Subject: Crop-spraying quadcopter, 300 a year

Hello,

We supply spraying machines to contractors who treat rice, cotton and vegetable plots that are too small or too wet for a tractor. We want a battery-powered spraying quadcopter to sell under our own name, 300 a year.

It has to carry 10 litres (10 kg) of spray. A working flight empties the tank in the first four minutes and lasts 14 minutes in all, with a fifth of the charge left at landing. Our customers' chargers serve 12-cell packs of 44.4 V. Take-off mass must stay below 30 kg.

It travels on a pickup. It may stand no taller than 720 mm, to clear the load cover, and packed for the road it must lie between wheel arches 1,000 mm apart. One person packs and unpacks it by hand, without tools.

The pilot must be able to change the drop size in flight, from the ground. The aircraft should hold its line to within 10 cm. It works in dust, drizzle and its own spray, so we ask for IP54, and whatever the liquid touches must stand common crop chemicals.

The operator wears gloves. Refilling and changing the battery must need no tools. Landings are often rough, so a broken leg or propeller blade must be replaceable at the edge of the field with ordinary hand tools.

We aim at a works cost of 4,000 dollars each, battery included. How it is made, and by whom, we leave to you.

Kind regards

---

## Thirty kilos, ten of them liquid

I budget 17 kg with battery and empty tank, so 27 kg at take-off. Each rotor then hovers on 27 × 9.81 / 4 = 66 N. I size drives and structure for 147 N per rotor, 2.2 times that, to leave control in gusts.

- **Arm at full thrust:** 147 N × 0.543 m = 80 N m at the frame's wall.
- **Hard landing:** my assumption is 3 g on one skid, 27 × 9.81 × 3 / 2 = 397 N per leg.

## Choices that set the layout

| Question | Taken | Rejected, and why |
|---|---|---|
| Propeller | 762 mm | 610 mm: ideal hover power rises by 762/610, a quarter, and the flight eats into the reserve |
| Tank | through the frame's middle | The same 465 mm tank under the body, 183 mm off the ground: the rear cover alone reaches 796 mm |
| Frame | two moulded ends, two aluminium rails | Carbon lay-up: hand work on every frame, against the price aim |
| Spray | spinning discs | Nozzles: drop size hangs on tip and pressure, so tips must be changed |
| Arm lock | over-centre lever | Clamp screws: need a tool |

## Fourteen minutes from one pack

The pack holds 44.4 V × 16 Ah = 710 Wh. I estimate 3,800 W full and spraying, and 1,800 W empty. Four minutes at the mean of the two takes 187 Wh and ten minutes empty 300 Wh, together 487 Wh; with some margin I count on 515.

Each propeller sits directly on a 120 rpm/V outrunner with two 6901 bearings. Hovering full needs an estimated 2.3 N m against 2.5 rated; full thrust needs the 5 N m peak. At 4,400 rpm the back-EMF is 4,400 / 120 = 37 V, which a charged pack can drive. A gearbox would add mass and wear for nothing.

## A frame with a hole through it

The tank drops between two 20 × 45 × 2 mm rails, with electronics in front and the battery behind. At full thrust the front rotors bend each rail at mid-length with at most 2 × 147 × 0.393 / 2 = 58 N m. Over a section modulus of 2,670 mm³ that is 22 MPa. The hollow rails also carry the front arms' power leads back to the distribution board.

Cross-walls in both frame ends carry the arms' moments from hinge to hinge.

## Arms that pass each other

Both arms of a side fold along the same line beside the body. At one height they would collide, so the rear hinges sit 50 mm higher and lean 3° to lift the arm. The rear arm folds first, and each tube snaps into a clip.

The tube is carbon fibre, 35 mm with a 1.5 mm wall. At the socket's mouth it sees 147 × 0.423 = 62 N m, over 1,268 mm³ 49 MPa.

The hinge must not gape in flight. Pivot and lock link stand 32 mm to either side of the arm's axis, and I estimate that each pulls with 2 kN. About the upper edge of the faces, 25 mm up, that would hold 2 × 2,000 × 0.025 = 100 N m, against 147 × 0.515 = 76 N m from the rotor. The pivot has play and may pull less, so both pulls must be measured before release; if they hold less than 76 N m, the pivot needs a closer fit.

Each arm's leads run through the hollow hinge in one sleeve, coiled inside the tube to give slack for folding. Spray hoses and atomizer leads hang in a bight under the front hinges.

## Breaking ten litres into drops

A 3.6 L/min diaphragm pump empties the tank in 2.8 minutes at full flow, inside the four allowed. It feeds two 80 mm discs under the front pods. Motor speed, up to 14,000 rpm, sets the drop size. At full flow a disc needs 0.03 kg/s × 0.04² × 1,466 rad/s = 0.070 N m; its motor is rated at 0.08, but seal and air drag come on top.

The discs hang about 100 mm above the ground, so each drop tube hangs in a silicone bush that gives when it is knocked.

The tank lifts out after one hose coupling and a thumb latch. It has its own feet, so a second one can stand filled. The battery has a latch and a keyed plug.

## Seeing satellites past a full tank

For line-keeping I fit an RTK receiver far forward under the cover, on an aluminium shelf that is also its aerial's ground plane. Ten litres of water still hide an estimated 5% of the sky above 15°. A mast would clear it, but it would stand exposed on the nose, so it comes only if the line can't be held with a full tank.

## What 300 a year asks of the main pieces

| Pieces | Material | Process and its demand |
|---|---|---|
| Frame ends | PA6-GF30 | Injection moulded, 1° outer draft; wall holes jig-drilled, which saves slides |
| Covers | ASA | Injection moulded |
| Blades, leg sockets, tees | PA6-GF30 | Injection moulded |
| Rails, legs, skids, braces, drop tubes | aluminium 6061-T6 | Sawn from stock; no moulds |
| Hinge roots, arm sockets, propeller hubs | aluminium 6061-T6 | Milled; hinge holes reamed |
| Backing, pump and hub plates | aluminium 6061-T6 | Laser-cut |
| Pod halves | aluminium A380 | Die-cast, 1,200 of each a year; the lower one is finned to cool the controller |
| Tank | HDPE | Rotation moulded |
| Tank necks | HDPE | Turned, spin-welded on |
| Filler cap | PP | Injection moulded, thread chased, so no unscrewing core |
| Atomizer discs, bells | acetal | Injection moulded |
| Gaskets and lead seals | EPDM rubber and foam | Cut from sheet or bought as strip |

The price aim also makes one hinge root serve all four arms, and one tube size both legs and skids. Motors, controllers, arm tubes, pump, battery, latches and most electronics are bought.

## Building and mending it

Frame ends get their inserts and hinge roots, then the rails join them. Landing gear, pump unit and electronics follow. Arms are built on the bench, hung and plugged in. Covers, tank and propellers come next, and the battery last.

Rails are held to the frame by their own M4 screws, so the frame stays whole while a leg is changed. A leg is 18 × 1.5 mm tube, clamped at its socket and two tees. Without any help from the brace, the hard landing gives it 397 N × 104 mm = 41 N m, or 139 MPa.

## Against the brief

- **10 litres, 44.4 V:** voltage met, volume not shown; by estimate the tenth litre brings the level close under the tank's roof, so there is little room to spare. The inner volume must be taken from the model, and the tank enlarged if it is short.
- **Tank emptied in four minutes:** to be tested; 2.8 minutes at the pump's rated flow.
- **Below 30 kg:** not shown yet. My piece-by-piece sum is 1.5 kg heavier than the 27 kg budget; 28.5 kg would still pass, but narrowly, so the first aircraft must be weighed, and lightened if it is over.
- **14 minutes, a fifth in reserve:** to be tested; 515 of 710 Wh by estimate at 27 kg. At 28.5 kg hovering takes about 8% more power full and 14% more empty, which makes 546 Wh without any margin; 568 are allowed. If the flight falls short, mass must come off. A tank kept full cuts the flight to between 8 and 10 minutes.
- **720 mm tall:** met, 648 mm over the tank's handle.
- **Between wheel arches, by hand:** met, about 550 mm across the folded front blades. Only friction washers hold the folded blades, and only the motors' magnets keep a propeller from turning, so four hook-and-loop straps, not in the model yet, must come in the box for the road: one goes round the front blades of both sides, one round the outer blades of both rear propellers, ahead of the nose, and one round each rear propeller's inner blade and the arm tube beneath it.
- **Drop size from the ground:** provided by disc speed; drop spectrum to be tested.
- **10 cm line:** to be tested, above all with a full tank.
- **IP54:** to be tested. Joints have foam or rubber seals, and the speed controllers are potted.
- **Crop chemicals:** to be tested with the customers' mixtures. Solvent-based ones swell the filler's EPDM gasket and silicone vent valve and the two polyurethane hoses after the pump, so gasket and valve must first change to FKM, and these hoses to PTFE.
- **Refill and battery without tools:** met. Whether the latches' small thumb grips suit gloves is to be tested.
- **Leg or blade with hand tools:** met for the leg. A blade is held by hexagon-socket screws too, but must be changed together with its weighed partner; the rotor's balance after a change in the field is to be tested.
- **4,000 dollars:** not costed, which must be done before moulds are ordered. Sawn tubes, shared pieces, moulded frame ends and the chased cap thread serve it.

Four rotors give no cover for a failed drive, and the loaded aircraft could fall on someone. So I have the flight controller set to stop all rotors when a drive fails and to hold the aircraft inside a position fence, with room for its fall between fence and people, though strips beside paths may then go unsprayed. Both settings are to be tested before release.

Weak spots remain: front and rear blade tips pass about 30 mm apart in plan, though at different heights. Hover torque and disc torque both lie close to their motors' ratings. That stays open: motors that overheat at full load must give way to larger ones, or the discs' flow must drop to 2.5 L/min, which still takes only four minutes.

design.py (build123d, millimetres) builds the pieces and their assembly, and ends with product, the parts list, where each made piece names the folder of its shop programs. Its other words: bodies: what moves as one, the first standing still; joins: how the copies of a body hold; joints: a tree, each at 0 in the pose drawn; stops: copies that meet at the end of a range; cables: drawn only; order: each copy with the way it comes from, and how far; show: about six seconds of the product at work; carries: the load of its use; yearly: how many are made in a year; spec: the ratings, loads, sizes and flows of such a product; drives: what moves each axis; tools: tool points with their payload; balances: it walks, flies, swims or balances. Part 1 of 4:

FILE: design.py
"""Ten-litre spraying quadcopter with cross-folding arms and two disc atomizers. The nose points to -x, its left side to -y."""
import functools
from math import asin, atan2, cos, degrees, hypot, radians, sin, sqrt, tan, tau

from build123d import *


# Arms. A pad is the middle of the face to which an arm's hinge is screwed; an arm's x runs outward from there.
FRONT_PAD, FRONT_SWEEP = (-185, 117, 395), 22.5
REAR_PAD, REAR_SWEEP = (163, 117.5, 445), 26
ARM_REACH, DIHEDRAL = 543, 2
REAR_HINGE_ROLL = 3  # lifts a folding rear arm over the front one
TUBE_D, TUBE_WALL, TUBE_START, BOND = 35, 1.5, 34, 0.2
PROPELLER_HEADINGS = {"front left": 79, "front right": 50, "rear left": -61, "rear right": 5}
TIE_PLACES = (215, 370, 435)

# Folding hinge
HINGE_W, HINGE_H, SPLIT = 46, 50, 28
PIN_Y, PIN_D, LUG_R, LUG_BEVEL, LUG_WEB, LUG_BLEND = 32, 6, 8, 5, 18, 8.5
FORK, FORK_FLOOR, FORK_R, TONGUE, HINGE_BUSH = 28, 20.5, 5.5, 25.8, (8, 8, 12, 1)  # the bush: diameter, length and its flange's two sizes
ROOT_BACK, ROOT_POCKET, ROOT_POCKET_R, ROOT_SCREWS, LEAD_WAY = 7, (35, 42), 5.5, (24, 30), 22
BLOCK_END, BLOCK_BEVEL, SLEEVE_D, SLEEVE_END = 60, 4, 44, 120
SOCKET_WAY, CROSS_X, CROSS_HOLE, CROSS_GRIP, CROSS_RECESS, LEAD_IN = 25, 48, 5.1, 48, 12, 0.5
BACKING, BACKING_T = (42, 48), 8
ROOT_DOWELS, DOWEL_D, DOWEL_L, DOWEL_END, DOWEL_PRESS = [(-15, 3), (15, 3)], 3, 16, 5, 0.02  # off the middle, so that the backing plate fits one way only
DIAMOND_D, DIAMOND_L, DIAMOND_LAND, DIAMOND_W = 2.95, 8.5, 0.8, 2.2  # the diamond pin's head lets the holes' distance be 0.08 off
LOOM_D, LINER_BORE = 10, 19

# Arm lock: a link on the root straddles an ear of the socket; its lever's cam presses on a bolt in that ear and stops past centre
LINK_W, LINK_H, LINK_GAP, LINK_L, LINK_EYE, LINK_HEEL = 12, 27, 17, 38, 7, 11.5
EAR_X, EAR_L, EAR_H = 38, 12, 16
CAM_R, CAM_THROW, CAM_PAST, CAM_HOLE, CAM_PIN_L, LOCK_DRAW = 8, 1.5, 10, 6.1, 26, 0.02  # the bolt is set until a hand's 60 N shut the lever, which draws with about 2 kN
LEVER_L, LEVER_T, LEVER_NECK, LEVER_FOOT, LEVER_BLEND = 80, 5, 8, (44, 52), 3.5
LEVER_FREE = 95  # opened so far, the cam passes the bolt and the link swings off the ear
ANVIL_D, ANVIL_L, ANVIL_FLATS, ANVIL_HEAD = 8, 12, 13, 5.3  # ISO 4017 M8 x 12
ANVIL_X = SPLIT + LINK_L - CAM_THROW * cos(radians(CAM_PAST)) - CAM_R + LOCK_DRAW

# Frame ends and rails
FLOOR_Z, WALL, DRAFT, RIB_DRAFT, CORNER_R = 360, 3.5, 1, 0.5, 6
BAY_X, SIDE_Y = 84, 129
ROOM_R, ROOT_R, SHUT_OFF = 1.5, 1, 3  # radii between walls and at the roots of ribs and posts; the lean of edges where the mould's halves shut on each other
NOSE_X, NOSE_Y, NOSE_FLARE, NOSE_STEP_Z, NOSE_STEP = -289, 83, 11, 387, 0.8
FRONT_RIM_Z, RIM_KNEE_X, RIM_RISE = 428, -160, 22.5
TAIL_X, REAR_RIM_Z = 250, 490
RAIL_W, RAIL_H, RAIL_WALL, RAIL_Y, RAIL_END, RAIL_PLAY = 20, 45, 2, 108, 148, 0.3
RIB, BULKHEAD, FRONT_RIBS, CHEEK_Y, POST_D = 3, 4, (-153, -212), 92.5, 7
BAY_WALL, BAY_RIB_X, BUTTRESS, BUTTRESS_YS = 5.3, 186, 7.5, (-48, -24, 0, 24, 48)
BAY_CORE = (3, 3.5)  # cores the floor out where a buttress or the key meets the bay's wall
RAIL_WAYS, RAIL_WAY_Y = [(382, 14), (400, 19)], 107.5  # height and diameter; the upper one passes an XT60 plug
WINDOW_AT, WINDOW, WINDOW_TOP = (186, 90.5), (5.2, 10.5), 408  # lead way in the battery bay's rear wall, at its top; its foot drains the bay
NUT_BAR, BAR_PIN_X, LIMITER_D, LIMITER_FLANGE = (54, 15, 8), 10, 8, (12, 1)
TANK_GUIDES, TANK_GUIDE_Y = {-1: (76.8, 366, 398), 1: (78.4, 412, 466)}, 45  # for each frame end the crest's x and its two heights
NOSE_BAND, NOSE_PANEL, NOSE_RIBS = (10, 1.2), (6, 42, 394, 454, 1.5), [(54, 366, 414), (82, 366, 422)]  # height and relief; places along a facet from the prow, and heights
INNER_FLOOR = FLOOR_Z + WALL
RAIL_TOP = INNER_FLOOR + RAIL_H
WEDGE = DRAFT + DIHEDRAL

# Covers; a screw is x, y and the height of its seat
COVER_WALL, COVER_LIP, COVER_SKIRT, COVER_GRIP = 2, 1.5, 3, 4
COVER_PLAY = 1  # round the M3 screws and their posts: cover and frame shrink unlike by up to 0.8
FOAM_STRIP, GASKET, RAIL_SEAL = 3, 2.1, (34, 2)  # the strip is squeezed to GASKET
SEAL_SHEET, SEAL_GRIP, WINDOW_SEAL = 3, 0.3, (16, 49)
COVER_PEAK, REAR_COVER_TOP, REAR_COVER_SLOPE = (-151, 71, 546), 508, 25
FRONT_COVER_SCREWS = [(-292, 42, 490), (-225, 97.5, 462), (-124, 126, 438)]
REAR_COVER_SCREWS = [(122, 126.5, 494), (226, 84, 494)]
CLIP_X, CLIP_W, CLIP_REACH, CLIP_T, CLIP_MOUTH, CLIP_FOOT, CLIP_SCREWS, CLIP_GRIP = 105, 20, 58, 6, 31, 24, (-7, 7), 3
BRACKET_T, BRACKET_FOOT, BRACKET_STEP, BRACKET_SCREWS = 4, -69, -35, (-51, -63)
CLIP_BACK = TUBE_D / 2 + CLIP_T

# Landing gear
SKID_L, SKID_Y, SKID_DOME, SLEEVE_OD, SLEEVE_BORE, SLEEVE_L = 574, 226, 8, 30, 17.6, 155
PLASTIC_PRESS = 0.15  # interference of the skid plugs and the strainer
LEG_D, LEG_WALL, LEG_X, LEG_SPLAY, LEG_L = 18, 1.5, 114, 20, 346
BRACE_D, BRACE_Z, BRACE_L = 16, 137, 335
TEE_WALL, TEE_L, TEE_BRANCH, TEE_SEAT, SLIT, EAR_AT, EAR_OUT, EAR_D, EAR_T, TEE_EAR_T = 3, 36, 44, 11, 1.5, 28, 5, 9, 10, 16
TEE_GRIP, TEE_BOSS, TEE_BOLT_HOLE = 25, 8, 3.1  # a screw through each tee and the tube that runs through it
LEG_FLANGE, LEG_FLANGE_T, LEG_SCREWS, LEG_SOCKET_L, LEG_CLAMPS, LEG_CLAMP_Y = (54, 36), 4.5, 40, 64, (38, 56), 17
SKID_Z = SLEEVE_OD / 2
LEG_RUN = (FLOOR_Z - SKID_Z) / cos(radians(LEG_SPLAY))
BRACE_RUN = (BRACE_Z - SKID_Z) / cos(radians(LEG_SPLAY))

# Motor pod, about the point where the rotor's axis crosses the arm's
POD_D, POD_TOP, POD_FLOOR, POD_BOTTOM, POD_WALL, POD_DRAFT = 84, 9, -19, -21.5, 2.5, 3
CLAMP_START, TUBE_END, CLAMP_END, NECK_W = -96, -52, -48, 34
CLAMP_SCREWS, CLAMP_BOSS = [(x, y) for x in (-87, -61) for y in (-22.5, 22.5)], 8
POD_GAP, POD_GASKET = 1.6, 2
POD_SCREWS, DROP_SCREWS = [(18, -32.5), (18, 32.5)], [(0, -18.5), (0, 18.5)]
LAMP_X, LAMP_D, LAMP_H, LAMP_WALL = -38, 20, 14, 1.5
ESC, ESC_X, PHASE_X, PHASE_HOLE, PHASE_R, PHASE_PLUG, PHASE_PLUG_X, PHASE_POLES = (44, 46, 13), 4, -29, 13, 2.6, (9.4, 20, 20), -7, 6.5
POD_KEY_X = -74  # a screw whose tip stands in a hole of the tube clocks the pod and keeps it on

# Rotor motor, from its base
MOTOR_H, MOTOR_SCREW_R, PROP_SCREWS, PILOT_D = 33, 20, (12, 20), 8
STATOR_D, STATOR_BORE, STATOR_Z, STACK, TEETH, POLES, YOKE_D = 76, 30, 8, 18, 36, 40, 80.8
SHAFT_D, BEARING_D, BEARING_W, BEARING_ZS = 12, 24, 6, (3, 21)  # bearing 6901

# Propeller; a station is radius, width ahead of and behind the blade's axis, thickness, edge thickness and pitch angle
PIVOT_R, EYE_D, BLADE_T, BLADE_WASHER, BLADE_BUSH, CONING, CAMBER = 24, 26, 6.5, 0.5, (10, 6), 1.5, 0.055
HUB_L, HUB_W, HUB_T, HUB_BLOCK, HUB_BLOCK_R, HUB_PLATE_T, SHOULDER_SEAT = 72, 30, 8.5, 20, 3, 3, 2
BLADE_STATIONS = [(40, 13, 13, BLADE_T, BLADE_T, 0), (62, 12.5, 14.5, 5.6, 4, 7.5), (86, 15, 22, 5, 2, 15), (112, 18.5, 33, 4.6, 1.2, 18), (144, 20, 37, 4.3, 1, 16), (184, 20, 37, 4, 1, 13),
                  (230, 19, 34, 3.5, 1, 10.5), (278, 16.5, 28.5, 3, 1, 8.5), (322, 13, 23, 2.5, 1, 7.3), (358, 8.5, 16.5, 2, 1, 6.5), (381, 2, 10, 1.5, 1, 6)]  # 30 x 10 inches
FRICTION_WASHER, FRICTION_GAP = 2, 1.5
HUB_H = HUB_T + BLADE_WASHER + BLADE_T + FRICTION_GAP

# Atomizer; heights are from the top of the bell, but the inline plug's and BELL_Z are in the pod's frame
DROP_D, DROP_WALL, DROP_L = 20, 1, 226
CUP_D, CUP_H, RING_D, RING_T = 44, 17.5, 50, 8
BUSH_D, BUSH_H, BUSH_SQUEEZE, BUSH_NECK, CUP_WAY, DROP_PIN, DROP_LEAD, DROP_LEAD_HEADING = 30, 10, 1.5, 26, 22, 3, 5, 225
HEAD_D, HEAD_H, BELL_D, BELL_H, BELL_WALL = 40, 35, 84, 48, 2.5
CAP_H, CAP_NECK, CAP_NECK_H, CAP_RIM = 18, 25, 10, 3
HEAD_BORE, HEAD_THREAD, HEAD_PITCH, HEAD_THREAD_L, CAP_SOCKET, CAP_WAY, CAP_PIN, CAP_GROOVE = 32, 34, 1.5, 9, 16, 14, 5, (31.6, 2.5)
POT, POT_PLAY, SPIN_MOTOR, SPIN_MOTOR_Z, SET_SCREW_L = 20, 0.06, (28, 32), -32, 5  # the cap runs down round the motor and cools it
SPINDLE_D, SPINDLE_FLAT, SPINDLE_L, SEAL, SEAL_TOP = 6, 2.4, 21, (12, 4), -33
FEED_X, FEED_Z, DUCT_D, DUCT_Z, DUCT_MOUTH, DUCT_RIB, SPOUT_D, SPOUT_BORE, SPOUT_Z = -29, -29.5, 3.2, -39.8, -39.5, 7.5, 17, 12.4, -51
INLINE_PLUG, INLINE_PLUG_AT, INLINE_PLUG_YAW = (10, 36), (-116, -17, -37), -20
DISC_D, DISC_T, DISC_FLAT, DISC_DISH, DISC_RIBS, DISC_TEETH = 80, 2, 30, 4, 18, 54
BELL_Z = POD_BOTTOM - CUP_H + BUSH_H - DROP_L + CAP_SOCKET - CAP_H

# Tank
TANK_WALL, TANK_R, TANK_BOTTOM, TANK_WELL, TANK_CORNER, TANK_TAPER = 3, 12, 222, (146, 168), 30, 1.2
TANK_FLARE, TANK_FLARE_Z, TANK_BLEND = 25, (388, 436), 3  # the flare centres the tank between the rails
TANK_PANELS, TANK_PANEL_Z, TANK_RELIEF = (66, 54), (236, 352), 1.5  # widths of the raised panels on the well's front and sides
TANK_GROOVE_X, TANK_GROOVE_H = 70, 16  # the latch's groove across the well's back
TANK_FACETS = [((0, 0, RAIL_TOP), 0, -90), ((0, 116, RAIL_TOP), 90, -4), ((0, 120, 478), 90, 27), ((78, 0, 500), 0, 0), ((62, 104, 450), 45, 4),
               ((-66.5, 0, RAIL_TOP), 180, -30), ((-146, 0, 550), 180, 0), ((-98, 104, 480), 128, 0), ((-96, 0, 590), 180, 70), ((0, 0, 579), 0, 80)]  # a point, and where the facet looks: heading, elevation
HANDLE_PATH, HANDLE = [(-34, 570), (-26, 639), (54, 639), (55, 560)], (18, 28)
FILLER_TOP, FILLER_LEAN, FILLER_D, FILLER_H, FILLER_WALL, FILLER_RIBS, VENT_X = (-108, 0, 625), 20, 102, 24, 3, 18, -30
NECK_D, NECK_PITCH, NECK_MOUTH, NECK_BORE, NECK_L, NECK_STUB, NECK_LEAD, TANK_GASKET = 90, 3, 76, 71, 18, 38, 2, 2
SUMP_D, SUMP_PITCH, SUMP_MOUTH, SUMP_BORE, SUMP_Z, SUMP_L = 36, 2, 25, 22, 204, 13
OUTLET_D, OUTLET_H, OUTLET_SEAT, OUTLET_FLOOR, OUTLET_PORT_Z, OUTLET_FLAT = 50, 30, 18.5, 2.5, 8.5, 21
OUTLET_RING, OUTLET_GROOVE, STRAINER_RIM = (27, 2), (31.2, 1.6), 4.5  # the O-ring's bore and cord; its recess
FLUTES, FLUTE_D, FLUTE_DEPTH, FLUTE_L = range(-120, 121, 40), 12, 2.5, 17
PORT_D, PORT_PITCH = 9.73, 0.907  # G1/8
FOOT, FOOT_AT = (42, 39, 6), (49, 60)
OUTLET_Z = SUMP_Z - OUTLET_SEAT

# Battery
BATTERY, BATTERY_X, BATTERY_Z, BATTERY_LID = (92, 160, 138), 136, 369, 12
BATTERY_PLAY, BATTERY_FOOT, BAY_FLARE, BAY_GUIDE_Y, BAY_KEY = 0.4, 3, 15, 68, (40, 4)  # the key's y and its depth in the battery
BAY_RIDGE = [(-1.2, 0), (4, 9)]  # half of a guide's section, from its crest into the wall
BATTERY_PAD, BATTERY_PAD_Y, BEARER_YS = (84, 15, 8), 69.5, (33, 60)  # foam pads press the battery up against its latch
LATCH_CASE, LATCH_FLANGE, LATCH_SCREWS, LATCH_TRAVEL = (28, 18, 11), (36, 2.5), [(5.5, -13), (5.5, 13)], 7
BOLT_W, BOLT_T, BOLT_LIFT, BOLT_TAIL = 12, 6, 2, 18
BATTERY_LATCH_AT, BATTERY_BOLT, TANK_LATCH_X, TANK_BOLT = (122, 87), 12, 87, 16
LATCH_STANDOFF = 70  # ties the latch to the frame
LATCH_POST_Z = REAR_COVER_TOP - COVER_WALL - LATCH_STANDOFF
PLUG_AT, PLUG, PLUG_SCREWS, PLUG_POLES = (208, -35), (16, 34), 46, 16
PLUG_NOSE, PLUG_PIN, DATA_PIN, DATA_PINS = (13, 31, 14), 6, 1.5, (6, 3)
SOCKET_SCREWS = [(PLUG_AT[0], PLUG_AT[1] + side * PLUG_SCREWS / 2) for side in (-1, 1)]

# Under the frame
PLATE_T, PLATE_SCREWS = 5, [(x, s * y) for x, y in ((-97, 22), (-232, 30)) for s in (-1, 1)]
PUMP_X, PUMP_DROP, PUMP_D, PUMP_FEET, PUMP_FOOT_T, PUMP_INLET_X = -135, 22, 42, [(x, y) for x in (-28, 28) for y in (-62, -26)], 7.6, 38
METER_X, TEE_X, CAMERA_X, LINE_DROP, LUG_SPAN, LUG_T = -196, -246, -270, 12, 34, 3.5
METER_L, TEE_INLET, PUMP_OUTLET, PUSH_IN = 48, 22, 30, {6: 15, 8: 16, 12: 20}  # how deep each size of hose stands in a push-in port
LIDAR_X, LIDAR, LIDAR_SCREWS = 160, (52, 84, 24), 96
AERIAL_AT, AERIAL_L, SWITCH_X, SWITCH_Z = (156, 89), 58, 206, 384
GROMMET_AT, GROMMET_D, GROMMET_WAYS = (-184, 56), 20, [(2, 3), (2, -3), (-3.5, 0)]
PLATE_Z = FLOOR_Z - PLATE_T

# Electronics
DECK_Z, DECK_T, DECK_X, DECK_Y, DECK_POST_Y = 442, 2, (-272, -112), 62, 54
BOARD, BOARD_X, BOARD_Z, BOARD_T, BOARD_SCREWS = (50, 118), 219, 372, 2, (40, 108)
MODULES = {"Power module": ((36, 56, 16), (-126, -50, INNER_FLOOR)), "Spray driver": ((40, 60, 18), (-126, 50, INNER_FLOOR)), "CAN hub": ((36, 50, 14), (-183, 0, INNER_FLOOR)),
           "Radio": ((34, 64, 16), (-132, 0, DECK_Z + DECK_T)), "Flight controller": ((44, 76, 22), (-185, 0, DECK_Z + DECK_T))}
RTK_X, RTK_D, RTK_H = -255, 50, 20  # far forward and close under the cover's roof, where its aerial looks over the tank
SHELF_T, SHELF_RIM, SHELF_NOSE, SHELF_FORK = 3, 7, (RTK_X - RTK_D / 2 - 2, 14), (-206, 42)
SHELF_STANDOFF, SHELF_STUD = 35, 8
SHELF_WAY_X, SHELF_WAY, SHELF_GROMMET, RTK_LEAD_R = -218, 12, (8, 16, 13.2), 12  # the grommet: bore, flange and barb
SHELF_Z = DECK_Z + DECK_T + SHELF_STANDOFF
SHELF_TOP = SHELF_Z + SHELF_T
POWER_SWITCH, POWER_SWITCH_Z, POWER_SWITCH_SCREWS, PILOT_LAMP_D, INLET_PLUG = (44, 56, 18), 446, [(0, -20), (0, 20)], 8, (14, 30, 18)
WIRE, PHASE_WIRE, SIGNAL, TWIN, COAX = 4.5, 3.5, 3, 5, 2.5  # 12 AWG silicone and thin-wall wire, four-core signal lead, two-core 16 AWG, RG-316
# Where each lead passes a rail's plug and a window's seal, on the right side: y, z and its diameter
RAIL_LANES = {"plus": (104, 402.5, WIRE), "minus": (104, 396.5, WIRE), "rear arm": (103, 383, SIGNAL), "supply": (107.5, 378, TWIN), "aerial": (107, 386.5, COAX), "bus": (111.5, 383.5, SIGNAL)}
WINDOW_LANES = {"rear plus": (88, 404.5, WIRE), "rear minus": (93, 401, WIRE), "plus": (88, 397, WIRE), "minus": (93, 393, WIRE), "supply": (88, 388.5, TWIN), "bus": (92, 374, SIGNAL)}
ARM_OUTLETS = {(end, side): (BOARD_X + (12 if end > 0 else -3), side * 37) for end in (-1, 1) for side in (-1, 1)}
AUX_OUTLETS = {side: (BOARD_X - 17, side * 37) for side in (-1, 1)}
BOARD_INLET, XT60, XT60_POLES, XT30, XT30_POLES = (BOARD_X + 14, 11), (8.2, 15.8, 24), 7.2, (5.2, 10.2, 16), 5

# Fasteners: clearance hole, pitch, ISO 4762 head and key, ISO 10511 flats, hexagon height and height
CLEAR, PITCH = {3: 3.4, 4: 4.5, 5: 5.5}, {3: 0.5, 4: 0.7, 5: 0.8}
HEADS, NUTS = {3: (5.5, 2.5), 4: (7, 3), 5: (8.5, 4)}, {3: (5.5, 2.4, 4), 5: (8, 4.7, 6.2)}
INSERTS = {3: 4, 5: 6}  # lengths of the heat-set inserts
INSERT_D, INSERT_HOLE = 4, 7
SUNK_HEAD = 8.96  # ISO 10642 M4

X, Y, Z = Vector(1, 0, 0), Vector(0, 1, 0), Vector(0, 0, 1)
CUT, COMMON = Mode.SUBTRACT, Mode.INTERSECT
SIDES = (-1, 1)


# Sketches and features that many pieces use

def slope(angle):
    return tan(radians(angle))


def polar(r, angle):
    return r * cos(radians(angle)), r * sin(radians(angle))


def corners(w, h, x=0, y=0):
    return [(x - w / 2, y - h / 2), (x + w / 2, y - h / 2), (x + w / 2, y + h / 2), (x - w / 2, y + h / 2)]


def octagon(w, h, c):
    return both_sides([(w / 2, h / 2 - c), (w / 2 - c, h / 2), (c - w / 2, h / 2), (-w / 2, h / 2 - c)])


def keyed(w, d):
    """A plug's outline: two bevelled corners let it in one way only."""
    return [(-w / 2, -d / 2), (w / 2, -d / 2), (w / 2, d / 2 - w / 3), (w / 6, d / 2), (-w / 6, d / 2), (-w / 2, d / 2 - w / 3)]


def both_sides(half):
    """The points of the side toward +y, then their mirror images."""
    return list(half) + [(p[0], -p[1], *p[2:]) for p in reversed(half) if p[1]]


def grown(points, by):
    """An anticlockwise polygon with its sides moved outward, all alike or each by its own amount."""
    by = by if isinstance(by, list) else [by] * len(points)
    lines = []
    for (x0, y0), (x1, y1), move in zip(points, points[1:] + points[:1], by):
        length = hypot(x1 - x0, y1 - y0)
        a, b = (y1 - y0) / length, (x0 - x1) / length
        lines.append((a, b, a * x0 + b * y0 + move))
    return [((c * e - f * b) / (a * e - d * b), (a * f - d * c) / (a * e - d * b)) for (a, b, c), (d, e, f) in zip(lines[-1:] + lines[:-1], lines)]


def outline(points, r=0, plane=Plane.XY):
    """A polygon with rounded corners, as a sketch on a plane."""
    if sum(a[0] * b[1] - b[0] * a[1] for a, b in zip(points, points[1:] + points[:1])) < 0:
        points = points[::-1]
    with BuildSketch(plane) as sketch:
        Polygon(*points, align=None)
        if r:
            fillet(sketch.vertices(), r)
    return sketch.sketch


def round_outline(d, plane):
    with BuildSketch(plane) as sketch:
        Circle(d / 2)
    return sketch.sketch


def prism(points, z0, z1, r=0, draft=0, mode=Mode.ADD, plane=Plane.XY):
    """Extrudes a polygon from z0 to z1; with draft it narrows on the way."""
    first = outline(points, r, plane.offset(z0))
    if not draft:
        return extrude(first, abs(z1 - z0), dir=plane.z_dir * (1 if z1 > z0 else -1), mode=mode)
    return loft([first, outline(grown(points, -abs(z1 - z0) * slope(draft)), r, plane.offset(z1))], ruled=True, mode=mode)


def boss(at, way, d, length, draft=0, mode=Mode.ADD):
    """A cylinder from a point, or from each of a list of points, along a direction; with draft it narrows on the way."""
    base = (Align.CENTER, Align.CENTER, Align.MIN)
    with Locations(*[Plane(point, z_dir=way) for point in (at if isinstance(at, list) else [at])]):
        if draft:
            Cone(d / 2, d / 2 - length * slope(draft), length, align=base, mode=mode)
        else:
            Cylinder(d / 2, length, align=base, mode=mode)


def level(points, z):
    return [(x, y, z) for x, y in points]


def hole(at, way, d, depth, draft=0):
    boss(at, way, d, depth, draft, CUT)


def turned(profile, mode=Mode.ADD, plane=Plane.XY):
    """Revolves points (diameter, height) about the plane's normal."""
    section = Plane(plane.origin, plane.x_dir, -plane.y_dir)
    return revolve(outline([(d / 2, z) for d, z in profile], 0, section), Axis(plane.origin, plane.z_dir), mode=mode)


def lead_in(at, way, d):
    """Chamfers the mouth of a bore."""
    boss(at, way, d + 2 * LEAD_IN, LEAD_IN + 0.2, 45, CUT)


def inside_corners(builder, but=()):
    """The sharp hollow edges that the last feature has made, but for those of some faces."""
    new, normals, found = set(builder.edges(Select.NEW)) - {edge for face in but for edge in face.edges()}, {}, []
    for face in builder.faces():
        for edge in face.edges():
            if edge in new:
                normal = face.normal_at(edge @ 0.5)
                if normals.setdefault(edge, normal).cross(normal).dot(edge % 0.5) > 0.1:
                    found.append(edge)
    return found


def rounded_room(walls, low, high):
    """The room between two heights that planes enclose, with every corner rounded; the planes look into it."""
    with BuildPart() as room:
        prism(corners(800, 400), low + ROOM_R, high)
        for wall in walls:
            split(bisect_by=wall.offset(ROOM_R), keep=Keep.TOP)
        offset(amount=ROOM_R, kind=Kind.ARC)
    return room.part


def walls_between(low, high):
    """The planes from an anticlockwise polygon up to another; they look inward."""
    low, high = [Vector(point) for point in low], [Vector(point) for point in high]
    return [Plane(a, z_dir=(c - a).cross(b - a)) for a, b, c in zip(low, low[1:] + low[:1], high)]


def hexagon(flats, z0, z1, mode=Mode.ADD):
    prism([polar(flats / sqrt(3), 60 * k) for k in range(6)], z0, z1, mode=mode)


def spot(place, x=0, y=0, z=0):
    return (place * Pos(x, y, z)).position


def heading(place, way):
    return spot(place, *way) - place.position


def standing(origin, x_dir, z_dir):
    return Plane(origin, x_dir, z_dir).location


class Arm:
    """Where one of the four arms stands. end: -1 in front, 1 behind; side: -1 left, 1 right."""

    def __init__(self, end, side):
        (x, y, z), sweep, roll = (FRONT_PAD, FRONT_SWEEP, 0) if end < 0 else (REAR_PAD, REAR_SWEEP, side * REAR_HINGE_ROLL)
        self.end, self.side, self.hand = end, side, end * side
        self.name = ("front" if end < 0 else "rear") + (" left" if side < 0 else " right")
        self.yaw = side * (90 - end * sweep)
        self.pad = Pos(x, side * y, z) * Rot(Z=self.yaw) * Rot(Y=DRAFT) * Rot(X=roll)
        self.root = self.pad * Rot(Y=-WEDGE)
        self.pod = self.root * Rot(X=-roll) * Pos(ARM_REACH, 0, 0)
        self.pivot = Pos(SPLIT, self.hand * PIN_Y, 0)
        self.socket = self.root * Rot(X=90 - 90 * self.hand)  # the same socket, turned over, serves the other hand
        self.link = self.socket * Pos(SPLIT, -PIN_Y, 0) * Rot(X=180)
        self.tube = "Arm tube" if end < 0 else self.name.capitalize() + " arm tube"
        self.propeller = PROPELLER_HEADINGS[self.name] - self.yaw
        wall_z = (REAR_PAD if end < 0 else FRONT_PAD)[2]
        low, high = 100, 130
        while high - low > 0.001:  # it folds until the tube lies in its clip
            self.fold = (low + high) / 2
            folded = self.root * self.pivot * Rot(Z=self.hand * self.fold) * self.pivot.inverse()
            along = heading(folded, X)
            seat = folded.position + along * ((-end * CLIP_X - folded.position.X) / along.X)
            outside = side * seat.Y > SIDE_Y + (seat.Z - wall_z) * slope(DRAFT) + CLIP_REACH / cos(radians(DRAFT))
            low, high = (self.fold, high) if outside else (low, self.fold)
        self.clip = standing(seat, (0, side * cos(radians(DRAFT)), -sin(radians(DRAFT))), X * self.hand)


ARMS = [Arm(end, side) for end in SIDES for side in SIDES]


# Frame

def pad_side_x(pad, sweep, y):
    return pad[0] + (pad[1] - y) / slope(sweep) * (1 if pad[0] > 0 else -1)


FRONT_PLAN = both_sides([(-BAY_X, SIDE_Y), (pad_side_x(FRONT_PAD, FRONT_SWEEP, SIDE_Y), SIDE_Y), (pad_side_x(FRONT_PAD, FRONT_SWEEP, NOSE_Y), NOSE_Y), (NOSE_X, 0)])
FRONT_LEANS = [DRAFT, DRAFT, NOSE_FLARE, NOSE_FLARE, DRAFT, DRAFT, DRAFT]
REAR_PLAN = both_sides([(TAIL_X, REAR_PAD[1] - (TAIL_X - REAR_PAD[0]) * slope(REAR_SWEEP)), (pad_side_x(REAR_PAD, REAR_SWEEP, SIDE_Y), SIDE_Y), (BAY_X, SIDE_Y)])
SWITCH = Pos(*REAR_PAD) * Rot(Z=90 - REAR_SWEEP) * Rot(Y=DRAFT) * Pos(0, (REAR_PAD[0] - SWITCH_X) / cos(radians(REAR_SWEEP)), SWITCH_Z - REAR_PAD[2]) * Rot(Y=90)
TAIL_WALL = Pos(TAIL_X, 0, REAR_PAD[2]) * Rot(Y=DRAFT) * Pos(0, 0, POWER_SWITCH_Z - REAR_PAD[2]) * Rot(Y=90)
BATTERY_LATCH = Pos(*BATTERY_LATCH_AT, REAR_COVER_TOP) * Rot(Z=90)
TANK_LATCH = Pos(TANK_LATCH_X, 0, FLOOR_Z) * Rot(X=180)
LATCH_POSTS = [tuple(spot(BATTERY_LATCH, *screw))[:2] for screw in LATCH_SCREWS]


def frame_plan(end, z, inset=0):
    if end < 0:
        return grown(FRONT_PLAN, [(z - FRONT_PAD[2]) * slope(lean) - inset for lean in FRONT_LEANS])
    return grown(REAR_PLAN, (z - REAR_PAD[2]) * slope(DRAFT) - inset)


def tub(end, inset=0, mode=Mode.ADD, top=REAR_COVER_TOP):
    """The skin of a frame end, or what lies so far inside it."""
    return loft([outline(frame_plan(end, z, inset), CORNER_R - inset, Plane.XY.offset(z)) for z in (FLOOR_Z + inset, top)], ruled=True, mode=mode)


def flank(way, at, thickness):
    """The drafted side of a cross-wall that stands at x or y = at; way: where that side looks."""
    return Plane(Vector(at, at, INNER_FLOOR - 1) + way * thickness / 2, z_dir=way + Z * slope(RIB_DRAFT))


def frame_room(end, *flanks):
    """The room inside a frame end, or its share between cross-walls."""
    walls = walls_between(*[level(frame_plan(end, z, WALL), z) for z in (INNER_FLOOR, REAR_COVER_TOP)])
    return rounded_room([*walls, *flanks], INNER_FLOOR, REAR_COVER_TOP + 1)


def root_in(frame, ribs):
    """Joins ribs and posts to a frame end, and rounds their roots along floor and walls."""
    add(ribs)
    tops = [face for face in frame.faces().filter_by(GeomType.PLANE) if face.normal_at().Z > 0.9 and face.center().Z > INNER_FLOOR + 1]
    fillet(inside_corners(frame, but=tops), ROOT_R)


def rim_z(x):
    return FRONT_RIM_Z + max(RIM_KNEE_X - x, 0) * slope(RIM_RISE)


def under_rim(lift, mode):
    """All that lies under the front frame's rim, which rises toward the nose."""
    prism([(-400, 0), (0, 0)] + [(x, rim_z(x) + lift) for x in (0, RIM_KNEE_X, -400)], -250, 250, mode=mode, plane=Plane.XZ)


def rib(w, h, x, y, top):
    prism(corners(w, h, x, y), INNER_FLOOR - 1, top, draft=RIB_DRAFT)


def posts(points, top, d=POST_D):
    foot = INNER_FLOOR - 1
    for x, y in points:
        loft([round_outline(d + 2 * (top - z) * slope(RIB_DRAFT), Plane((x, y, z), (0, y, 0), Z)) for z in (foot, (foot + top) / 2, top)])


def insert_seats(end):
    """The tops of a frame end's posts, which take heat-set inserts."""
    inner = level(DECK_POSTS, DECK_Z) if end < 0 else level(corners(*BOARD_SCREWS, BOARD_X), BOARD_Z) + level(LATCH_POSTS, LATCH_POST_Z)
    return inner + [(x, y, seat - COVER_GRIP) for x, y, seat in both_sides(FRONT_COVER_SCREWS if end < 0 else REAR_COVER_SCREWS)]


def leg_screws(end):
    return [(end * LEG_X + dx * LEG_SCREWS / 2, side * RAIL_Y) for side in SIDES for dx in SIDES]


def rail_screws(end):
    return both_sides([(end * LEG_X, RAIL_Y)])


def guide_blanks(end, z):
    """The room of a frame end's two tank guides, from their crests up or down to z."""
    high = TANK_GUIDES[end][2]
    for side in SIDES:
        prism(corners(20, RIB, end * (BAY_X - 7), side * TANK_GUIDE_Y), high, z, draft=RIB_DRAFT if z < high else -SHUT_OFF)


def tank_guides(end):
    """Two ribs on the wall that faces the tank; they slope up to the rim, to lead it in."""
    (crest, low, high), rim = TANK_GUIDES[end], FRONT_RIM_Z if end < 0 else REAR_RIM_Z - GASKET
    section = [(BAY_X + 2, low - 4), (crest + (high - low) * slope(RIB_DRAFT), low), (crest, high), (BAY_X - 1, rim), (BAY_X + 2, rim)]
    with BuildPart() as guides:
        for z in (FLOOR_Z, rim):
            guide_blanks(end, z)
        prism([(end * x, z) for x, z in section], -SIDE_Y, SIDE_Y, mode=COMMON, plane=Plane.XZ)
    return guides.part


def rail_notches(end, mode):
    for side in SIDES:
        prism(corners(8, RAIL_W + 2 * RAIL_PLAY, end * (BAY_X + 4), side * RAIL_Y), INNER_FLOOR, REAR_COVER_TOP, 0, -SHUT_OFF, mode)


def tank_side(end):
    """What both frame ends have where the rails come in and the tank passes."""
    rail_notches(end, CUT)
    add(tank_guides(end))
    hole(level(leg_screws(end), FLOOR_Z), Z, LIMITER_D, WALL)
    hole(level(rail_screws(end), FLOOR_Z), Z, CLEAR[4], WALL)
    hole(level(rail_screws(end), FLOOR_Z), Z, SUNK_HEAD + 0.4, 3, 45)


def wall_holes(end):
    """What a jig drills through a frame end's walls: mouth, direction, diameter, depth."""
    holes = []
    for arm in ARMS:
        if arm.end == end:
            holes += [(spot(arm.root, 2, y, z), heading(arm.root, -X), CLEAR[5], 10) for y, z in corners(*ROOT_SCREWS)]
            holes += [(spot(arm.root, 2, y, z), heading(arm.root, -X), DOWEL_D, 10) for y, z in ROOT_DOWELS]
            holes += [(spot(arm.pad, 1), heading(arm.pad, -X), LEAD_WAY, 12)]
        else:
            holes += [(spot(arm.clip, 1 - CLIP_REACH, y), heading(arm.clip, -X), CLEAR[3], 7) for y in BRACKET_SCREWS]
    if end < 0:
        return holes + [(Vector(FRONT_RIBS[0] + RIB, side * RAIL_WAY_Y, z), -X, d, 12) for side in SIDES for z, d in RAIL_WAYS]
    holes += [(spot(TAIL_WALL, x, y, 1), heading(TAIL_WALL, -Z), CLEAR[3], 7) for x, y in POWER_SWITCH_SCREWS]
    return holes + [(spot(TAIL_WALL, z=1), heading(TAIL_WALL, -Z), PILOT_LAMP_D, 9), (spot(SWITCH, z=1), heading(SWITCH, -Z), 12.2, 9)]


DECK_POSTS = [(x, side * DECK_POST_Y) for x in FRONT_RIBS for side in SIDES]


def nose_facet(side):
    """An upright plane square to one of the nose's two facets, at the prow: its x points outward, its y up, and offsets run along the facet."""
    along = Vector(FRONT_PLAN[2][0] - NOSE_X, side * NOSE_Y).normalized()
    return Plane((NOSE_X, 0, 0), Z.cross(along) * side, along * side)


def nose_relief(z, proud):
    return (z - FRONT_PAD[2]) * slope(NOSE_FLARE) + proud, z


def nose_trim():
    """The band under the nose's rim, and two upright ribs on each facet."""
    height, relief = NOSE_BAND
    with BuildPart() as trim:
        loft([outline(grown(frame_plan(-1, z), [relief if lean == NOSE_FLARE else -1 for lean in FRONT_LEANS]), CORNER_R, Plane.XY.offset(z)) for z in (FRONT_RIM_Z, REAR_COVER_TOP)], ruled=True)
        under_rim(0, COMMON)
        under_rim(-height, CUT)
        tub(-1, WALL / 2, CUT)
        prism(corners(200, 2 * SIDE_Y, FRONT_PLAN[2][0] - 90), FLOOR_Z, REAR_COVER_TOP, mode=COMMON)
    ribs = []
    for side in SIDES:
        for along, low, high in NOSE_RIBS:
            facet = nose_facet(side).offset(side * along)
            crest = nose_relief(high, -0.3)[0]
            with BuildPart() as upright:
                prism(corners(20, RIB, crest - 10), high, low, draft=DRAFT / 2, plane=Plane(facet.origin, facet.x_dir, Z))
                tub(-1, WALL / 2, CUT)
            ribs.append(upright.part)
    return [trim.part, *ribs]


def make_front_frame(drilled=True):
    aft, fore = FRONT_RIBS  # bulkheads from hinge to hinge; beside each rail a cheek ties the aft one to the tank's wall
    behind = flank(X, aft, BULKHEAD)
    rooms = [frame_room(-1, flank(-X, fore, BULKHEAD)), frame_room(-1, flank(X, fore, BULKHEAD), flank(-X, aft, BULKHEAD)),
             frame_room(-1, behind, *[flank(Y * -side, side * CHEEK_Y, RIB) for side in SIDES]), *[frame_room(-1, behind, flank(Y * side, side * CHEEK_Y, RIB)) for side in SIDES]]
    with BuildPart() as over_bulkheads:
        add(frame_room(-1))
        split(bisect_by=Plane.XY.offset(FRONT_RIM_Z - 2), keep=Keep.TOP)
    with BuildPart() as pillars:
        posts(DECK_POSTS, DECK_Z, POST_D + 4)
        for x, y, seat in FRONT_COVER_SCREWS:
            posts(both_sides([(x, y)]), seat - COVER_GRIP)
        tub(-1, 0.1, COMMON)
    with BuildPart() as frame:
        tub(-1)
        add(rooms, mode=CUT)
        add(over_bulkheads.part, mode=CUT)
        under_rim(0, COMMON)
        root_in(frame, pillars.part)
        tank_side(-1)
        hole(level(both_sides([GROMMET_AT]), FLOOR_Z), Z, GROMMET_D, WALL)
        hole(level(PLATE_SCREWS, FLOOR_Z), Z, CLEAR[4], WALL)
        hole(level(DECK_POSTS, DECK_Z - INSERT_HOLE - 2), -Z, POST_D, DECK_Z - FLOOR_Z, -DRAFT)  # the tall posts are cored from below
        bands = []
        for z in (FLOOR_Z - 1, NOSE_STEP_Z):  # the chin is set back under a step
            inner = grown(frame_plan(-1, z), [-NOSE_STEP if lean == NOSE_FLARE else 5 for lean in FRONT_LEANS])[2:5]
            bands.append(outline(inner + [(x - 10, y) for x, y in reversed(inner)], 0, Plane.XY.offset(z)))
        loft(bands, ruled=True, mode=CUT)
        add(nose_trim())
        hole(insert_seats(-1), -Z, INSERT_D, INSERT_HOLE)
        near, far, low, high, depth = NOSE_PANEL  # a field sunk into the left facet, deepest at its top
        prism([nose_relief(low, 0.1), nose_relief(high, -depth), nose_relief(high, depth)], -near, -far, mode=CUT, plane=nose_facet(-1))
        for drilling in wall_holes(-1) if drilled else []:
            hole(*drilling)
    return frame.part


BAY_CORES = [(BAY_RIB_X, y, FLOOR_Z) for y in (*BUTTRESS_YS, BAY_KEY[0])]


def bay_windows(mode):
    x, y = WINDOW_AT
    for side in SIDES:
        prism(corners(*WINDOW, x, side * y), WINDOW_TOP, FLOOR_Z - 1, 0, -SHUT_OFF, mode)


def bay_guides():
    """Ridges with sloped tops lead the battery in and hold it fore and aft; their flanks run out flat into the walls."""
    top, half = REAR_RIM_Z - GASKET, BATTERY[0] / 2 + BATTERY_PLAY
    with BuildPart() as guides:
        for end in SIDES:
            for side in SIDES:
                prism([(BATTERY_X + end * (half + x), side * BAY_GUIDE_Y - end * y) for x, y in both_sides(BAY_RIDGE)], INNER_FLOOR - 1, top - 6, draft=RIB_DRAFT)
        room = both_sides([(FLOOR_Z, half), (top - 14, half + (top - 14 - FLOOR_Z) * slope(RIB_DRAFT)), (top - 6, half + 3.5)])
        prism([(BATTERY_X + x, z) for z, x in room], -SIDE_Y, SIDE_Y, mode=CUT, plane=Plane.XZ)
    return guides.part


def make_rear_frame(drilled=True):
    rim, guide_y = REAR_RIM_Z - GASKET, BATTERY[1] / 2 + 0.5 + RIB / 2
    with BuildPart() as ribs:
        for y in BUTTRESS_YS:
            rib(BUTTRESS, BULKHEAD, BAY_RIB_X + BUTTRESS / 2, y, rim - GASKET)
        for side in SIDES:
            rib(RAIL_END - BAY_X - 12, RIB, (RAIL_END + BAY_X - 12) / 2, side * CHEEK_Y, RAIL_TOP)
            for x in (BAY_X + 9, BAY_RIB_X - 9):  # the battery's guides
                rib(18, RIB, x, side * guide_y, REAR_PAD[2])
            for y in BEARER_YS:  # and the bearers that catch it when its pads give
                rib(BAY_RIB_X - BAY_X, RIB, (BAY_RIB_X + BAY_X) / 2, side * y, BATTERY_Z - 1)
        y, depth = BAY_KEY
        rib(2 * depth, RIB + 1, BATTERY_X + BATTERY[0] / 2, y, rim - 6)  # a reversed battery stands on the flat top of this key
        tub(1, WALL / 2, COMMON)
    with BuildPart() as pillars:
        posts(LATCH_POSTS, LATCH_POST_Z, POST_D + 2)
        posts(corners(*BOARD_SCREWS, BOARD_X), BOARD_Z, POST_D + 1)
        for x, y, seat in REAR_COVER_SCREWS:
            posts(both_sides([(x, y)]), seat - COVER_GRIP)
        tub(1, 0.1, COMMON)
    with BuildPart() as frame:
        tub(1, top=rim)
        add([frame_room(1, flank(X * side, BAY_RIB_X, BAY_WALL)) for side in SIDES], mode=CUT)  # the wall between them bears the arms' moment from hinge to hinge
        root_in(frame, ribs.part)
        root_in(frame, pillars.part)
        add(bay_guides())
        tank_side(1)
        hole(insert_seats(1), -Z, INSERT_D, INSERT_HOLE)
        bay_windows(CUT)
        hole(BAY_CORES, Z, *BAY_CORE, DRAFT)
        lip = frame_plan(1, REAR_RIM_Z)[2][0] + 1
        prism([(lip, rim), (lip + WALL, rim - 8), (lip + WALL, rim)], -guide_y, guide_y, mode=CUT, plane=Plane.XZ)  # the rim's lead-in
        hole(level(LATCH_POSTS, FLOOR_Z), Z, POST_D, LATCH_POST_Z - FLOOR_Z - INSERT_HOLE - 3, RIB_DRAFT)  # cores the latch's posts
        hole([spot(TANK_LATCH, *screw) for screw in LATCH_SCREWS], Z, CLEAR[3], WALL)
        hole([spot(TANK_LATCH, *screw, -WALL) for screw in LATCH_SCREWS], Z, HEADS[3][0] + 0.7, ROOM_R, -SHUT_OFF)  # flat seats for the heads
        hole([(x, y, REAR_RIM_Z) for x, y, _ in both_sides(REAR_COVER_SCREWS)], -Z, INSERT_D - 0.2, 34, RIB_DRAFT)  # cores the posts
        hole(level(both_sides([AERIAL_AT]), FLOOR_Z), Z, 6.5, WALL)  # SMA bulkhead
        hole(level(both_sides([(LIDAR_X, LIDAR_SCREWS / 2)]), FLOOR_Z), Z, CLEAR[3], WALL)
        for drilling in wall_holes(1) if drilled else []:
            hole(*drilling)
    return frame.part


def bar_pin(end):
    """Where the pin that fixes a nut bar enters the rail."""
    return end * (LEG_X + BAR_PIN_X), -RAIL_W / 2, RAIL_WALL + (NUT_BAR[2] - RAIL_H) / 2


def make_side_rail():
    with BuildPart() as rail:
        with BuildSketch(Plane.YZ):
            RectangleRounded(RAIL_W, RAIL_H, 1)
            Rectangle(RAIL_W - 2 * RAIL_WALL, RAIL_H - 2 * RAIL_WALL, mode=CUT)
        extrude(amount=RAIL_END, both=True)
        for x, _ in leg_screws(-1)[:2] + leg_screws(1)[:2]:
            hole((x, 0, -RAIL_H / 2), Z, CLEAR[5], RAIL_WALL)
        for end in SIDES:
            hole((end * LEG_X, 0, -RAIL_H / 2), Z, CLEAR[4], RAIL_WALL)
            hole(bar_pin(end), Y, DROP_PIN, RAIL_W)
    return rail.part


def make_nut_bar():
    with BuildPart() as bar:
        with BuildSketch():
            Rectangle(*NUT_BAR[:2])
            with GridLocations(LEG_SCREWS, 0, 2, 1):
                Circle(5 / 2, mode=CUT)  # M5
            Circle(4 / 2, mode=CUT)  # M4
        extrude(amount=NUT_BAR[2])
        hole((BAR_PIN_X, -NUT_BAR[1] / 2, NUT_BAR[2] / 2), Y, DROP_PIN, NUT_BAR[1])
    return bar.part


COVER_PLAN = grown(FRONT_PLAN, [((rim_z(a[0]) + rim_z(b[0])) / 2 - FRONT_PAD[2]) * slope(lean) + (COVER_LIP if a[0] != b[0] else 0)
                                for a, b, lean in zip(FRONT_PLAN, FRONT_PLAN[1:] + FRONT_PLAN[:1], FRONT_LEANS)])
CANOPY_FOOT, CANOPY_TOP = FRONT_RIM_Z - 10, COVER_PEAK[2] + 40


def canopy_facets(inset):
    eaves = [Vector(x, y, rim_z(x) + GASKET + COVER_SKIRT) for x, y in COVER_PLAN]
    for a, b in zip(eaves, eaves[1:] + eaves[:1]):
        peak = Vector(COVER_PEAK[0], COVER_PEAK[1] * (1 if a.Y + b.Y > 0 else -1), COVER_PEAK[2])
        yield Plane(a, z_dir=(peak - a).cross(b - a)).offset(inset)


def canopy(inset=0):
    """The front cover's faceted skin, or what lies so far inside it; it runs on under the rim."""
    with BuildPart() as skin:
        prism(grown(COVER_PLAN, 0.3 - 2 * inset), CANOPY_FOOT, CANOPY_TOP, CORNER_R - inset, RIB_DRAFT)
        for facet in canopy_facets(inset):
            split(bisect_by=facet, keep=Keep.TOP)
    return skin.part


def canopy_room():
    skirt = walls_between(*[level(grown(COVER_PLAN, 0.3 - 2 * COVER_WALL - (z - CANOPY_FOOT) * slope(RIB_DRAFT)), z) for z in (CANOPY_FOOT, CANOPY_TOP)])
    return rounded_room([*skirt, *canopy_facets(COVER_WALL)], CANOPY_FOOT - COVER_WALL, CANOPY_TOP)


def screw_wells(screws, mode):
    for x, y, seat in both_sides(screws):
        boss((x, y, seat), Z, 7, 30, -2, mode)


def make_front_cover():
    with BuildPart() as bosses:
        for x, y, seat in both_sides(FRONT_COVER_SCREWS):
            boss((x, y, seat - COVER_GRIP), Z, 10, 30, -2)
        add(canopy(COVER_WALL / 2), mode=COMMON)
    with BuildPart() as cover:
        add(canopy())
        add(canopy_room(), mode=CUT)
        add(bosses.part)
        fillet(inside_corners(cover), ROOT_R)
        under_rim(GASKET, CUT)
        screw_wells(FRONT_COVER_SCREWS, CUT)
        for x, y, seat in both_sides(FRONT_COVER_SCREWS):
            hole((x, y, seat), -Z, 3 + COVER_PLAY, COVER_GRIP)
            hole((x, y, seat - COVER_GRIP), -Z, POST_D + COVER_PLAY, 20, -DRAFT)
    return cover.part


def rim_strip(end, screws):
    """The wall on which a frame end's foam strip lies; the strip is laid round the posts."""
    margin = (WALL - FOAM_STRIP) / 2
    tub(end, margin)
    tub(end, WALL - margin, CUT, REAR_COVER_TOP + 1)
    boss(level(screws, FLOOR_Z), Z, POST_D + (2.6 if end < 0 else 3.4), 140)
    hole(level(screws, FLOOR_Z), Z, POST_D + 0.2, 140)


def make_front_gasket():
    with BuildPart() as gasket:
        rim_strip(-1, [screw[:2] for screw in both_sides(FRONT_COVER_SCREWS)])
        under_rim(FOAM_STRIP, COMMON)
        under_rim(0, CUT)
    return gasket.part

def make_rear_gasket():
    """A closed ring round the board's room."""
    low, front = REAR_RIM_Z - GASKET, BAY_RIB_X - FOAM_STRIP / 2
    with BuildPart() as gasket:
        rim_strip(1, [screw[:2] for screw in both_sides(REAR_COVER_SCREWS)])
        prism(corners(FOAM_STRIP, 2 * SIDE_Y, BAY_RIB_X), FLOOR_Z, REAR_COVER_TOP)
        tub(1, WALL - FOAM_STRIP, COMMON)
        prism(corners(100, 2 * SIDE_Y, front + 50), low, low + FOAM_STRIP, mode=COMMON)
    return gasket.part


def make_rail_seal():
    """Closes the notch through which a rail enters the nose; it grips the rail on three sides."""
    width, thickness = RAIL_SEAL
    with BuildPart() as seal:
        with BuildSketch():
            Rectangle(width, FRONT_RIM_Z + GASKET - INNER_FLOOR, align=(Align.CENTER, Align.MIN))
            Rectangle(RAIL_W - 1, RAIL_H - 0.5, align=(Align.CENTER, Align.MIN), mode=CUT)
        extrude(amount=thickness)
    return seal.part


def lead_sheet(w, h, y, z, lanes):
    """A rubber wall about y, z that grips the leads; it is slit to each hole, so that they are laid in with their plugs on."""
    with BuildPart() as sheet:
        with BuildSketch():
            Rectangle(w, h)
            for lane_y, lane_z, d in lanes:
                with Locations((lane_y - y, lane_z - z)):
                    Circle((d - SEAL_GRIP) / 2, mode=CUT)  # the slits are glued shut
        extrude(amount=SEAL_SHEET)
    return sheet.part


def make_rail_plug():
    w, h = (size - 2 * RAIL_WALL + 2 * SEAL_GRIP for size in (RAIL_W, RAIL_H))
    return lead_sheet(w, h, RAIL_Y, INNER_FLOOR + RAIL_H / 2, RAIL_LANES.values())


def window_seal(names):
    return lead_sheet(*WINDOW_SEAL, WINDOW_AT[1], INNER_FLOOR + WINDOW_SEAL[1] / 2 - SEAL_GRIP, [WINDOW_LANES[name] for name in names])


def make_window_seal_right():
    return window_seal(WINDOW_LANES)


def make_window_seal_left():
    return window_seal(name for name in WINDOW_LANES if name != "bus")


def tail_cap(inset=0, mode=Mode.ADD):
    """The rear cover's skin, or what lies so far inside it."""
    drop = min(inset, 1)
    plan = grown(frame_plan(1, REAR_RIM_Z), COVER_LIP + drop * slope(REAR_COVER_SLOPE) - inset / cos(radians(REAR_COVER_SLOPE)))
    prism(plan, REAR_RIM_Z - drop, REAR_COVER_TOP - inset, CORNER_R - inset, REAR_COVER_SLOPE, mode)


def battery_opening(more=0, mode=CUT):
    """It flares, to lead the battery in."""
    back = BATTERY_X + BATTERY[0] / 2 + BATTERY_PLAY
    prism(corners(back + 2 * more, BATTERY[1] + 2 * BATTERY_PLAY + 2 * more, back / 2), REAR_RIM_Z - 2, REAR_COVER_TOP + 2, 4 + more, -BAY_FLARE, mode)


def make_rear_cover():
    def blend():
        fillet(room.edges(Select.NEW).filter_by_position(Axis.Z, REAR_RIM_Z, REAR_COVER_TOP), ROOT_R)

    with BuildPart() as room:
        tail_cap(COVER_WALL)
        fillet(room.edges().group_by(Axis.Z)[-1], ROOM_R)
        battery_opening(COVER_WALL)
        blend()
        hole([(x, y, seat - COVER_GRIP - 2) for x, y, seat in both_sides(REAR_COVER_SCREWS)], Z, 10.5, 24, -2)
        blend()
        hole(level(SOCKET_SCREWS, REAR_COVER_TOP - INSERT_HOLE - 1.5), Z, POST_D + 1, 8, -DRAFT)
        blend()
        prism(frame_plan(1, REAR_RIM_Z, FOAM_STRIP - 0.5), REAR_RIM_Z - 1, REAR_COVER_TOP, 3, DRAFT, COMMON)  # a land for the foam strip
    with BuildPart() as cover:
        tail_cap()
        battery_opening()
        add(room.part, mode=CUT)
        screw_wells(REAR_COVER_SCREWS, CUT)
        for x, y, seat in both_sides(REAR_COVER_SCREWS):
            hole((x, y, seat), -Z, 3 + COVER_PLAY, COVER_GRIP)
        hole(level(SOCKET_SCREWS, REAR_COVER_TOP), -Z, INSERT_D, INSERT_HOLE)
        hole(level(LATCH_POSTS, REAR_COVER_TOP), -Z, CLEAR[3], COVER_WALL)
        prism(corners(PLUG[0] + 0.6, PLUG[1] + 0.6, *PLUG_AT), REAR_COVER_TOP - COVER_WALL, REAR_COVER_TOP, 3, mode=CUT)
    return cover.part


def make_deck():
    nose, tail = DECK_X
    with BuildPart() as deck:
        with BuildSketch():
            add(outline(both_sides([(tail, DECK_Y - 20), (tail - 20, DECK_Y), (nose + 45, DECK_Y), (nose, 22)]), 8))
            with Locations(*DECK_POSTS):
                Circle(CLEAR[3] / 2, mode=CUT)
            with Locations(*[(sum(FRONT_RIBS) / 2, side * (DECK_POST_Y - 3)) for side in SIDES]):
                SlotOverall(36, 12, mode=CUT)  # lead ways
        extrude(amount=DECK_T)
    return deck.part


def make_receiver_shelf():
    """Carries the RTK receiver, and is its aerial's ground plane; the fork leaves the flight controller open from above."""
    (aft, fore), edge, fork_y = FRONT_RIBS, DECK_POST_Y + SHELF_RIM, SHELF_FORK[1]
    with BuildPart() as shelf:
        with BuildSketch():
            add(outline(both_sides([SHELF_FORK, (aft + SHELF_RIM, fork_y), (aft + SHELF_RIM, edge), (fore - SHELF_RIM, edge), SHELF_NOSE]), CORNER_R))
            with Locations(*DECK_POSTS):
                Circle(CLEAR[3] / 2, mode=CUT)
            with Locations((SHELF_WAY_X, 0)):
                Circle(SHELF_WAY / 2, mode=CUT)
        extrude(amount=SHELF_T)
    return shelf.part


PLATE_TAPS = ([(x, y, 4) for x, y in PLATE_SCREWS] + [(PUMP_X + x, y, 4) for x, y in PUMP_FEET]
              + [(x, side * LUG_SPAN / 2, 3) for x in (METER_X, TEE_X + 12, CAMERA_X + 4) for side in SIDES])


def make_pump_plate():
    with BuildPart() as plate:
        with BuildSketch():
            add(outline([(-90, -72), (-90, 30), (-215, 30), (-224, 38), (-246, 38), (-272, 24), (-272, -24), (-246, -38), (-170, -38), (-170, -72)], 4))
            with Locations(*[(PUMP_X, y) for y in (-44, 2)]):
                RectangleRounded(38, 36, 6, mode=CUT)
            for x, y, thread in PLATE_TAPS:
                with Locations((x, y)):
                    Circle(thread / 2, mode=CUT)
        extrude(amount=PLATE_T)
    return plate.part


def make_distribution_board():
    with BuildPart() as board:
        with BuildSketch():
            RectangleRounded(*BOARD, 3)
            with GridLocations(*BOARD_SCREWS, 2, 2):
                Circle(3.2 / 2, mode=CUT)
            for outlets, poles, pin in ((ARM_OUTLETS, XT60_POLES, 4.5), (AUX_OUTLETS, XT30_POLES, 2.7)):
                with Locations(*[(x - BOARD_X, y) for x, y in outlets.values()]), GridLocations(0, poles, 1, 2):
                    Circle(pin / 2, mode=CUT)
            with Locations(*both_sides([(BOARD_INLET[0] - BOARD_X, BOARD_INLET[1])])):
                Circle(4.4 / 2, mode=CUT)
        extrude(amount=BOARD_T)
    return board.part


# Folding arm

def lug_plan(way):
    """The root's two lugs (way -1) or the socket's tongue (way 1), seen from above; the webs run to that side of the split."""
    foot = (way * LUG_WEB, HINGE_W / 2 - PIN_Y)
    touch = degrees(atan2(foot[1], foot[0])) + way * (90 - degrees(asin(LUG_R / hypot(*foot))))
    tip, inner, far = -way * LUG_R, -LUG_R, way * (LUG_WEB + 7)
    with BuildSketch() as half:
        with BuildLine():
            RadiusArc((tip, 0), polar(LUG_R, touch), way * LUG_R)
            Polyline(polar(LUG_R, touch), foot, (far, foot[1]), (far, -PIN_Y), (0, -PIN_Y), (0, inner), (tip + way * LUG_BEVEL, inner), (tip, inner + LUG_BEVEL), (tip, 0))
        make_face()
        fillet(half.vertices().sort_by_distance((*foot, 0))[0], LUG_BLEND)
    with BuildSketch() as lugs:
        with Locations((SPLIT, PIN_Y)):
            add(half.sketch)
        if way < 0:
            mirror(about=Plane.XZ)
    return lugs.sketch


def pin_hole(y, d, height):
    hole((SPLIT, y, height / 2), -Z, d, height)  # H7
    for face in SIDES:
        lead_in((SPLIT, y, face * height / 2), Z * -face, d)


def make_hinge_root():
    with BuildPart() as root:
        prism(corners(HINGE_W, HINGE_H), -2, SPLIT, plane=Plane.YZ)
        extrude(lug_plan(-1), HINGE_H / 2, both=True)
        split(bisect_by=Plane((0, 0, 0), z_dir=(1, 0, -slope(WEDGE))), keep=Keep.TOP)
        for side in SIDES:
            prism(corners(40, FORK, side * (FORK_FLOOR + 20)), -2, SPLIT + LUG_R, FORK_R, mode=CUT, plane=Plane.YZ)
        prism(corners(*ROOT_POCKET), ROOT_BACK, SPLIT, ROOT_POCKET_R, mode=CUT, plane=Plane.YZ)
        rim = [outline(grown(corners(*ROOT_POCKET), by), ROOT_POCKET_R + by, Plane.YZ.offset(SPLIT - 2 * LEAD_IN + by)) for by in (0, 2 * LEAD_IN)]
        loft(rim, ruled=True, mode=CUT)  # the loom lies over this edge when the arm is folded
        hole((ROOT_BACK, 0, 0), -X, LEAD_WAY, 10)
        for y, z in corners(*ROOT_SCREWS):
            hole((ROOT_BACK, y, z), -X, CLEAR[5], 10)
        hole([(ROOT_BACK, y, z) for y, z in ROOT_DOWELS], -X, DOWEL_D, 10)  # H7
        for side in SIDES:
            pin_hole(side * PIN_Y, PIN_D, HINGE_H)
    return root.part


def make_arm_socket():
    with BuildPart() as socket:
        prism(octagon(HINGE_W, HINGE_H, BLOCK_BEVEL), SPLIT, BLOCK_END, plane=Plane.YZ)
        extrude(lug_plan(1), TONGUE / 2, both=True)
        prism(corners(EAR_L, PIN_Y + LUG_R, EAR_X + EAR_L / 2, -(PIN_Y + LUG_R) / 2), -EAR_H / 2, EAR_H / 2)
        hole((EAR_X, -PIN_Y, 0), X, ANVIL_D, EAR_L)  # M8
        boss((BLOCK_END, 0, 0), X, SLEEVE_D, SLEEVE_END - BLOCK_END)
        chamfer(socket.edges().sort_by(Axis.X)[-1], 2 * LEAD_IN)
        hole((SLEEVE_END, 0, 0), -X, TUBE_D + BOND, SLEEVE_END - TUBE_START)
        lead_in((SLEEVE_END, 0, 0), -X, TUBE_D + BOND)
        hole((SPLIT, 0, 0), X, SOCKET_WAY, TUBE_START - SPLIT)
        hole((CROSS_X, 0, HINGE_H / 2), -Z, 5, HINGE_H)  # M5, for two screws whose tips stand in the tube's wall
        for side in SIDES:
            hole((CROSS_X, 0, side * CROSS_GRIP / 2), Z * side, CROSS_RECESS, 10)
        pin_hole(PIN_Y, HINGE_BUSH[0], TONGUE)
    return socket.part
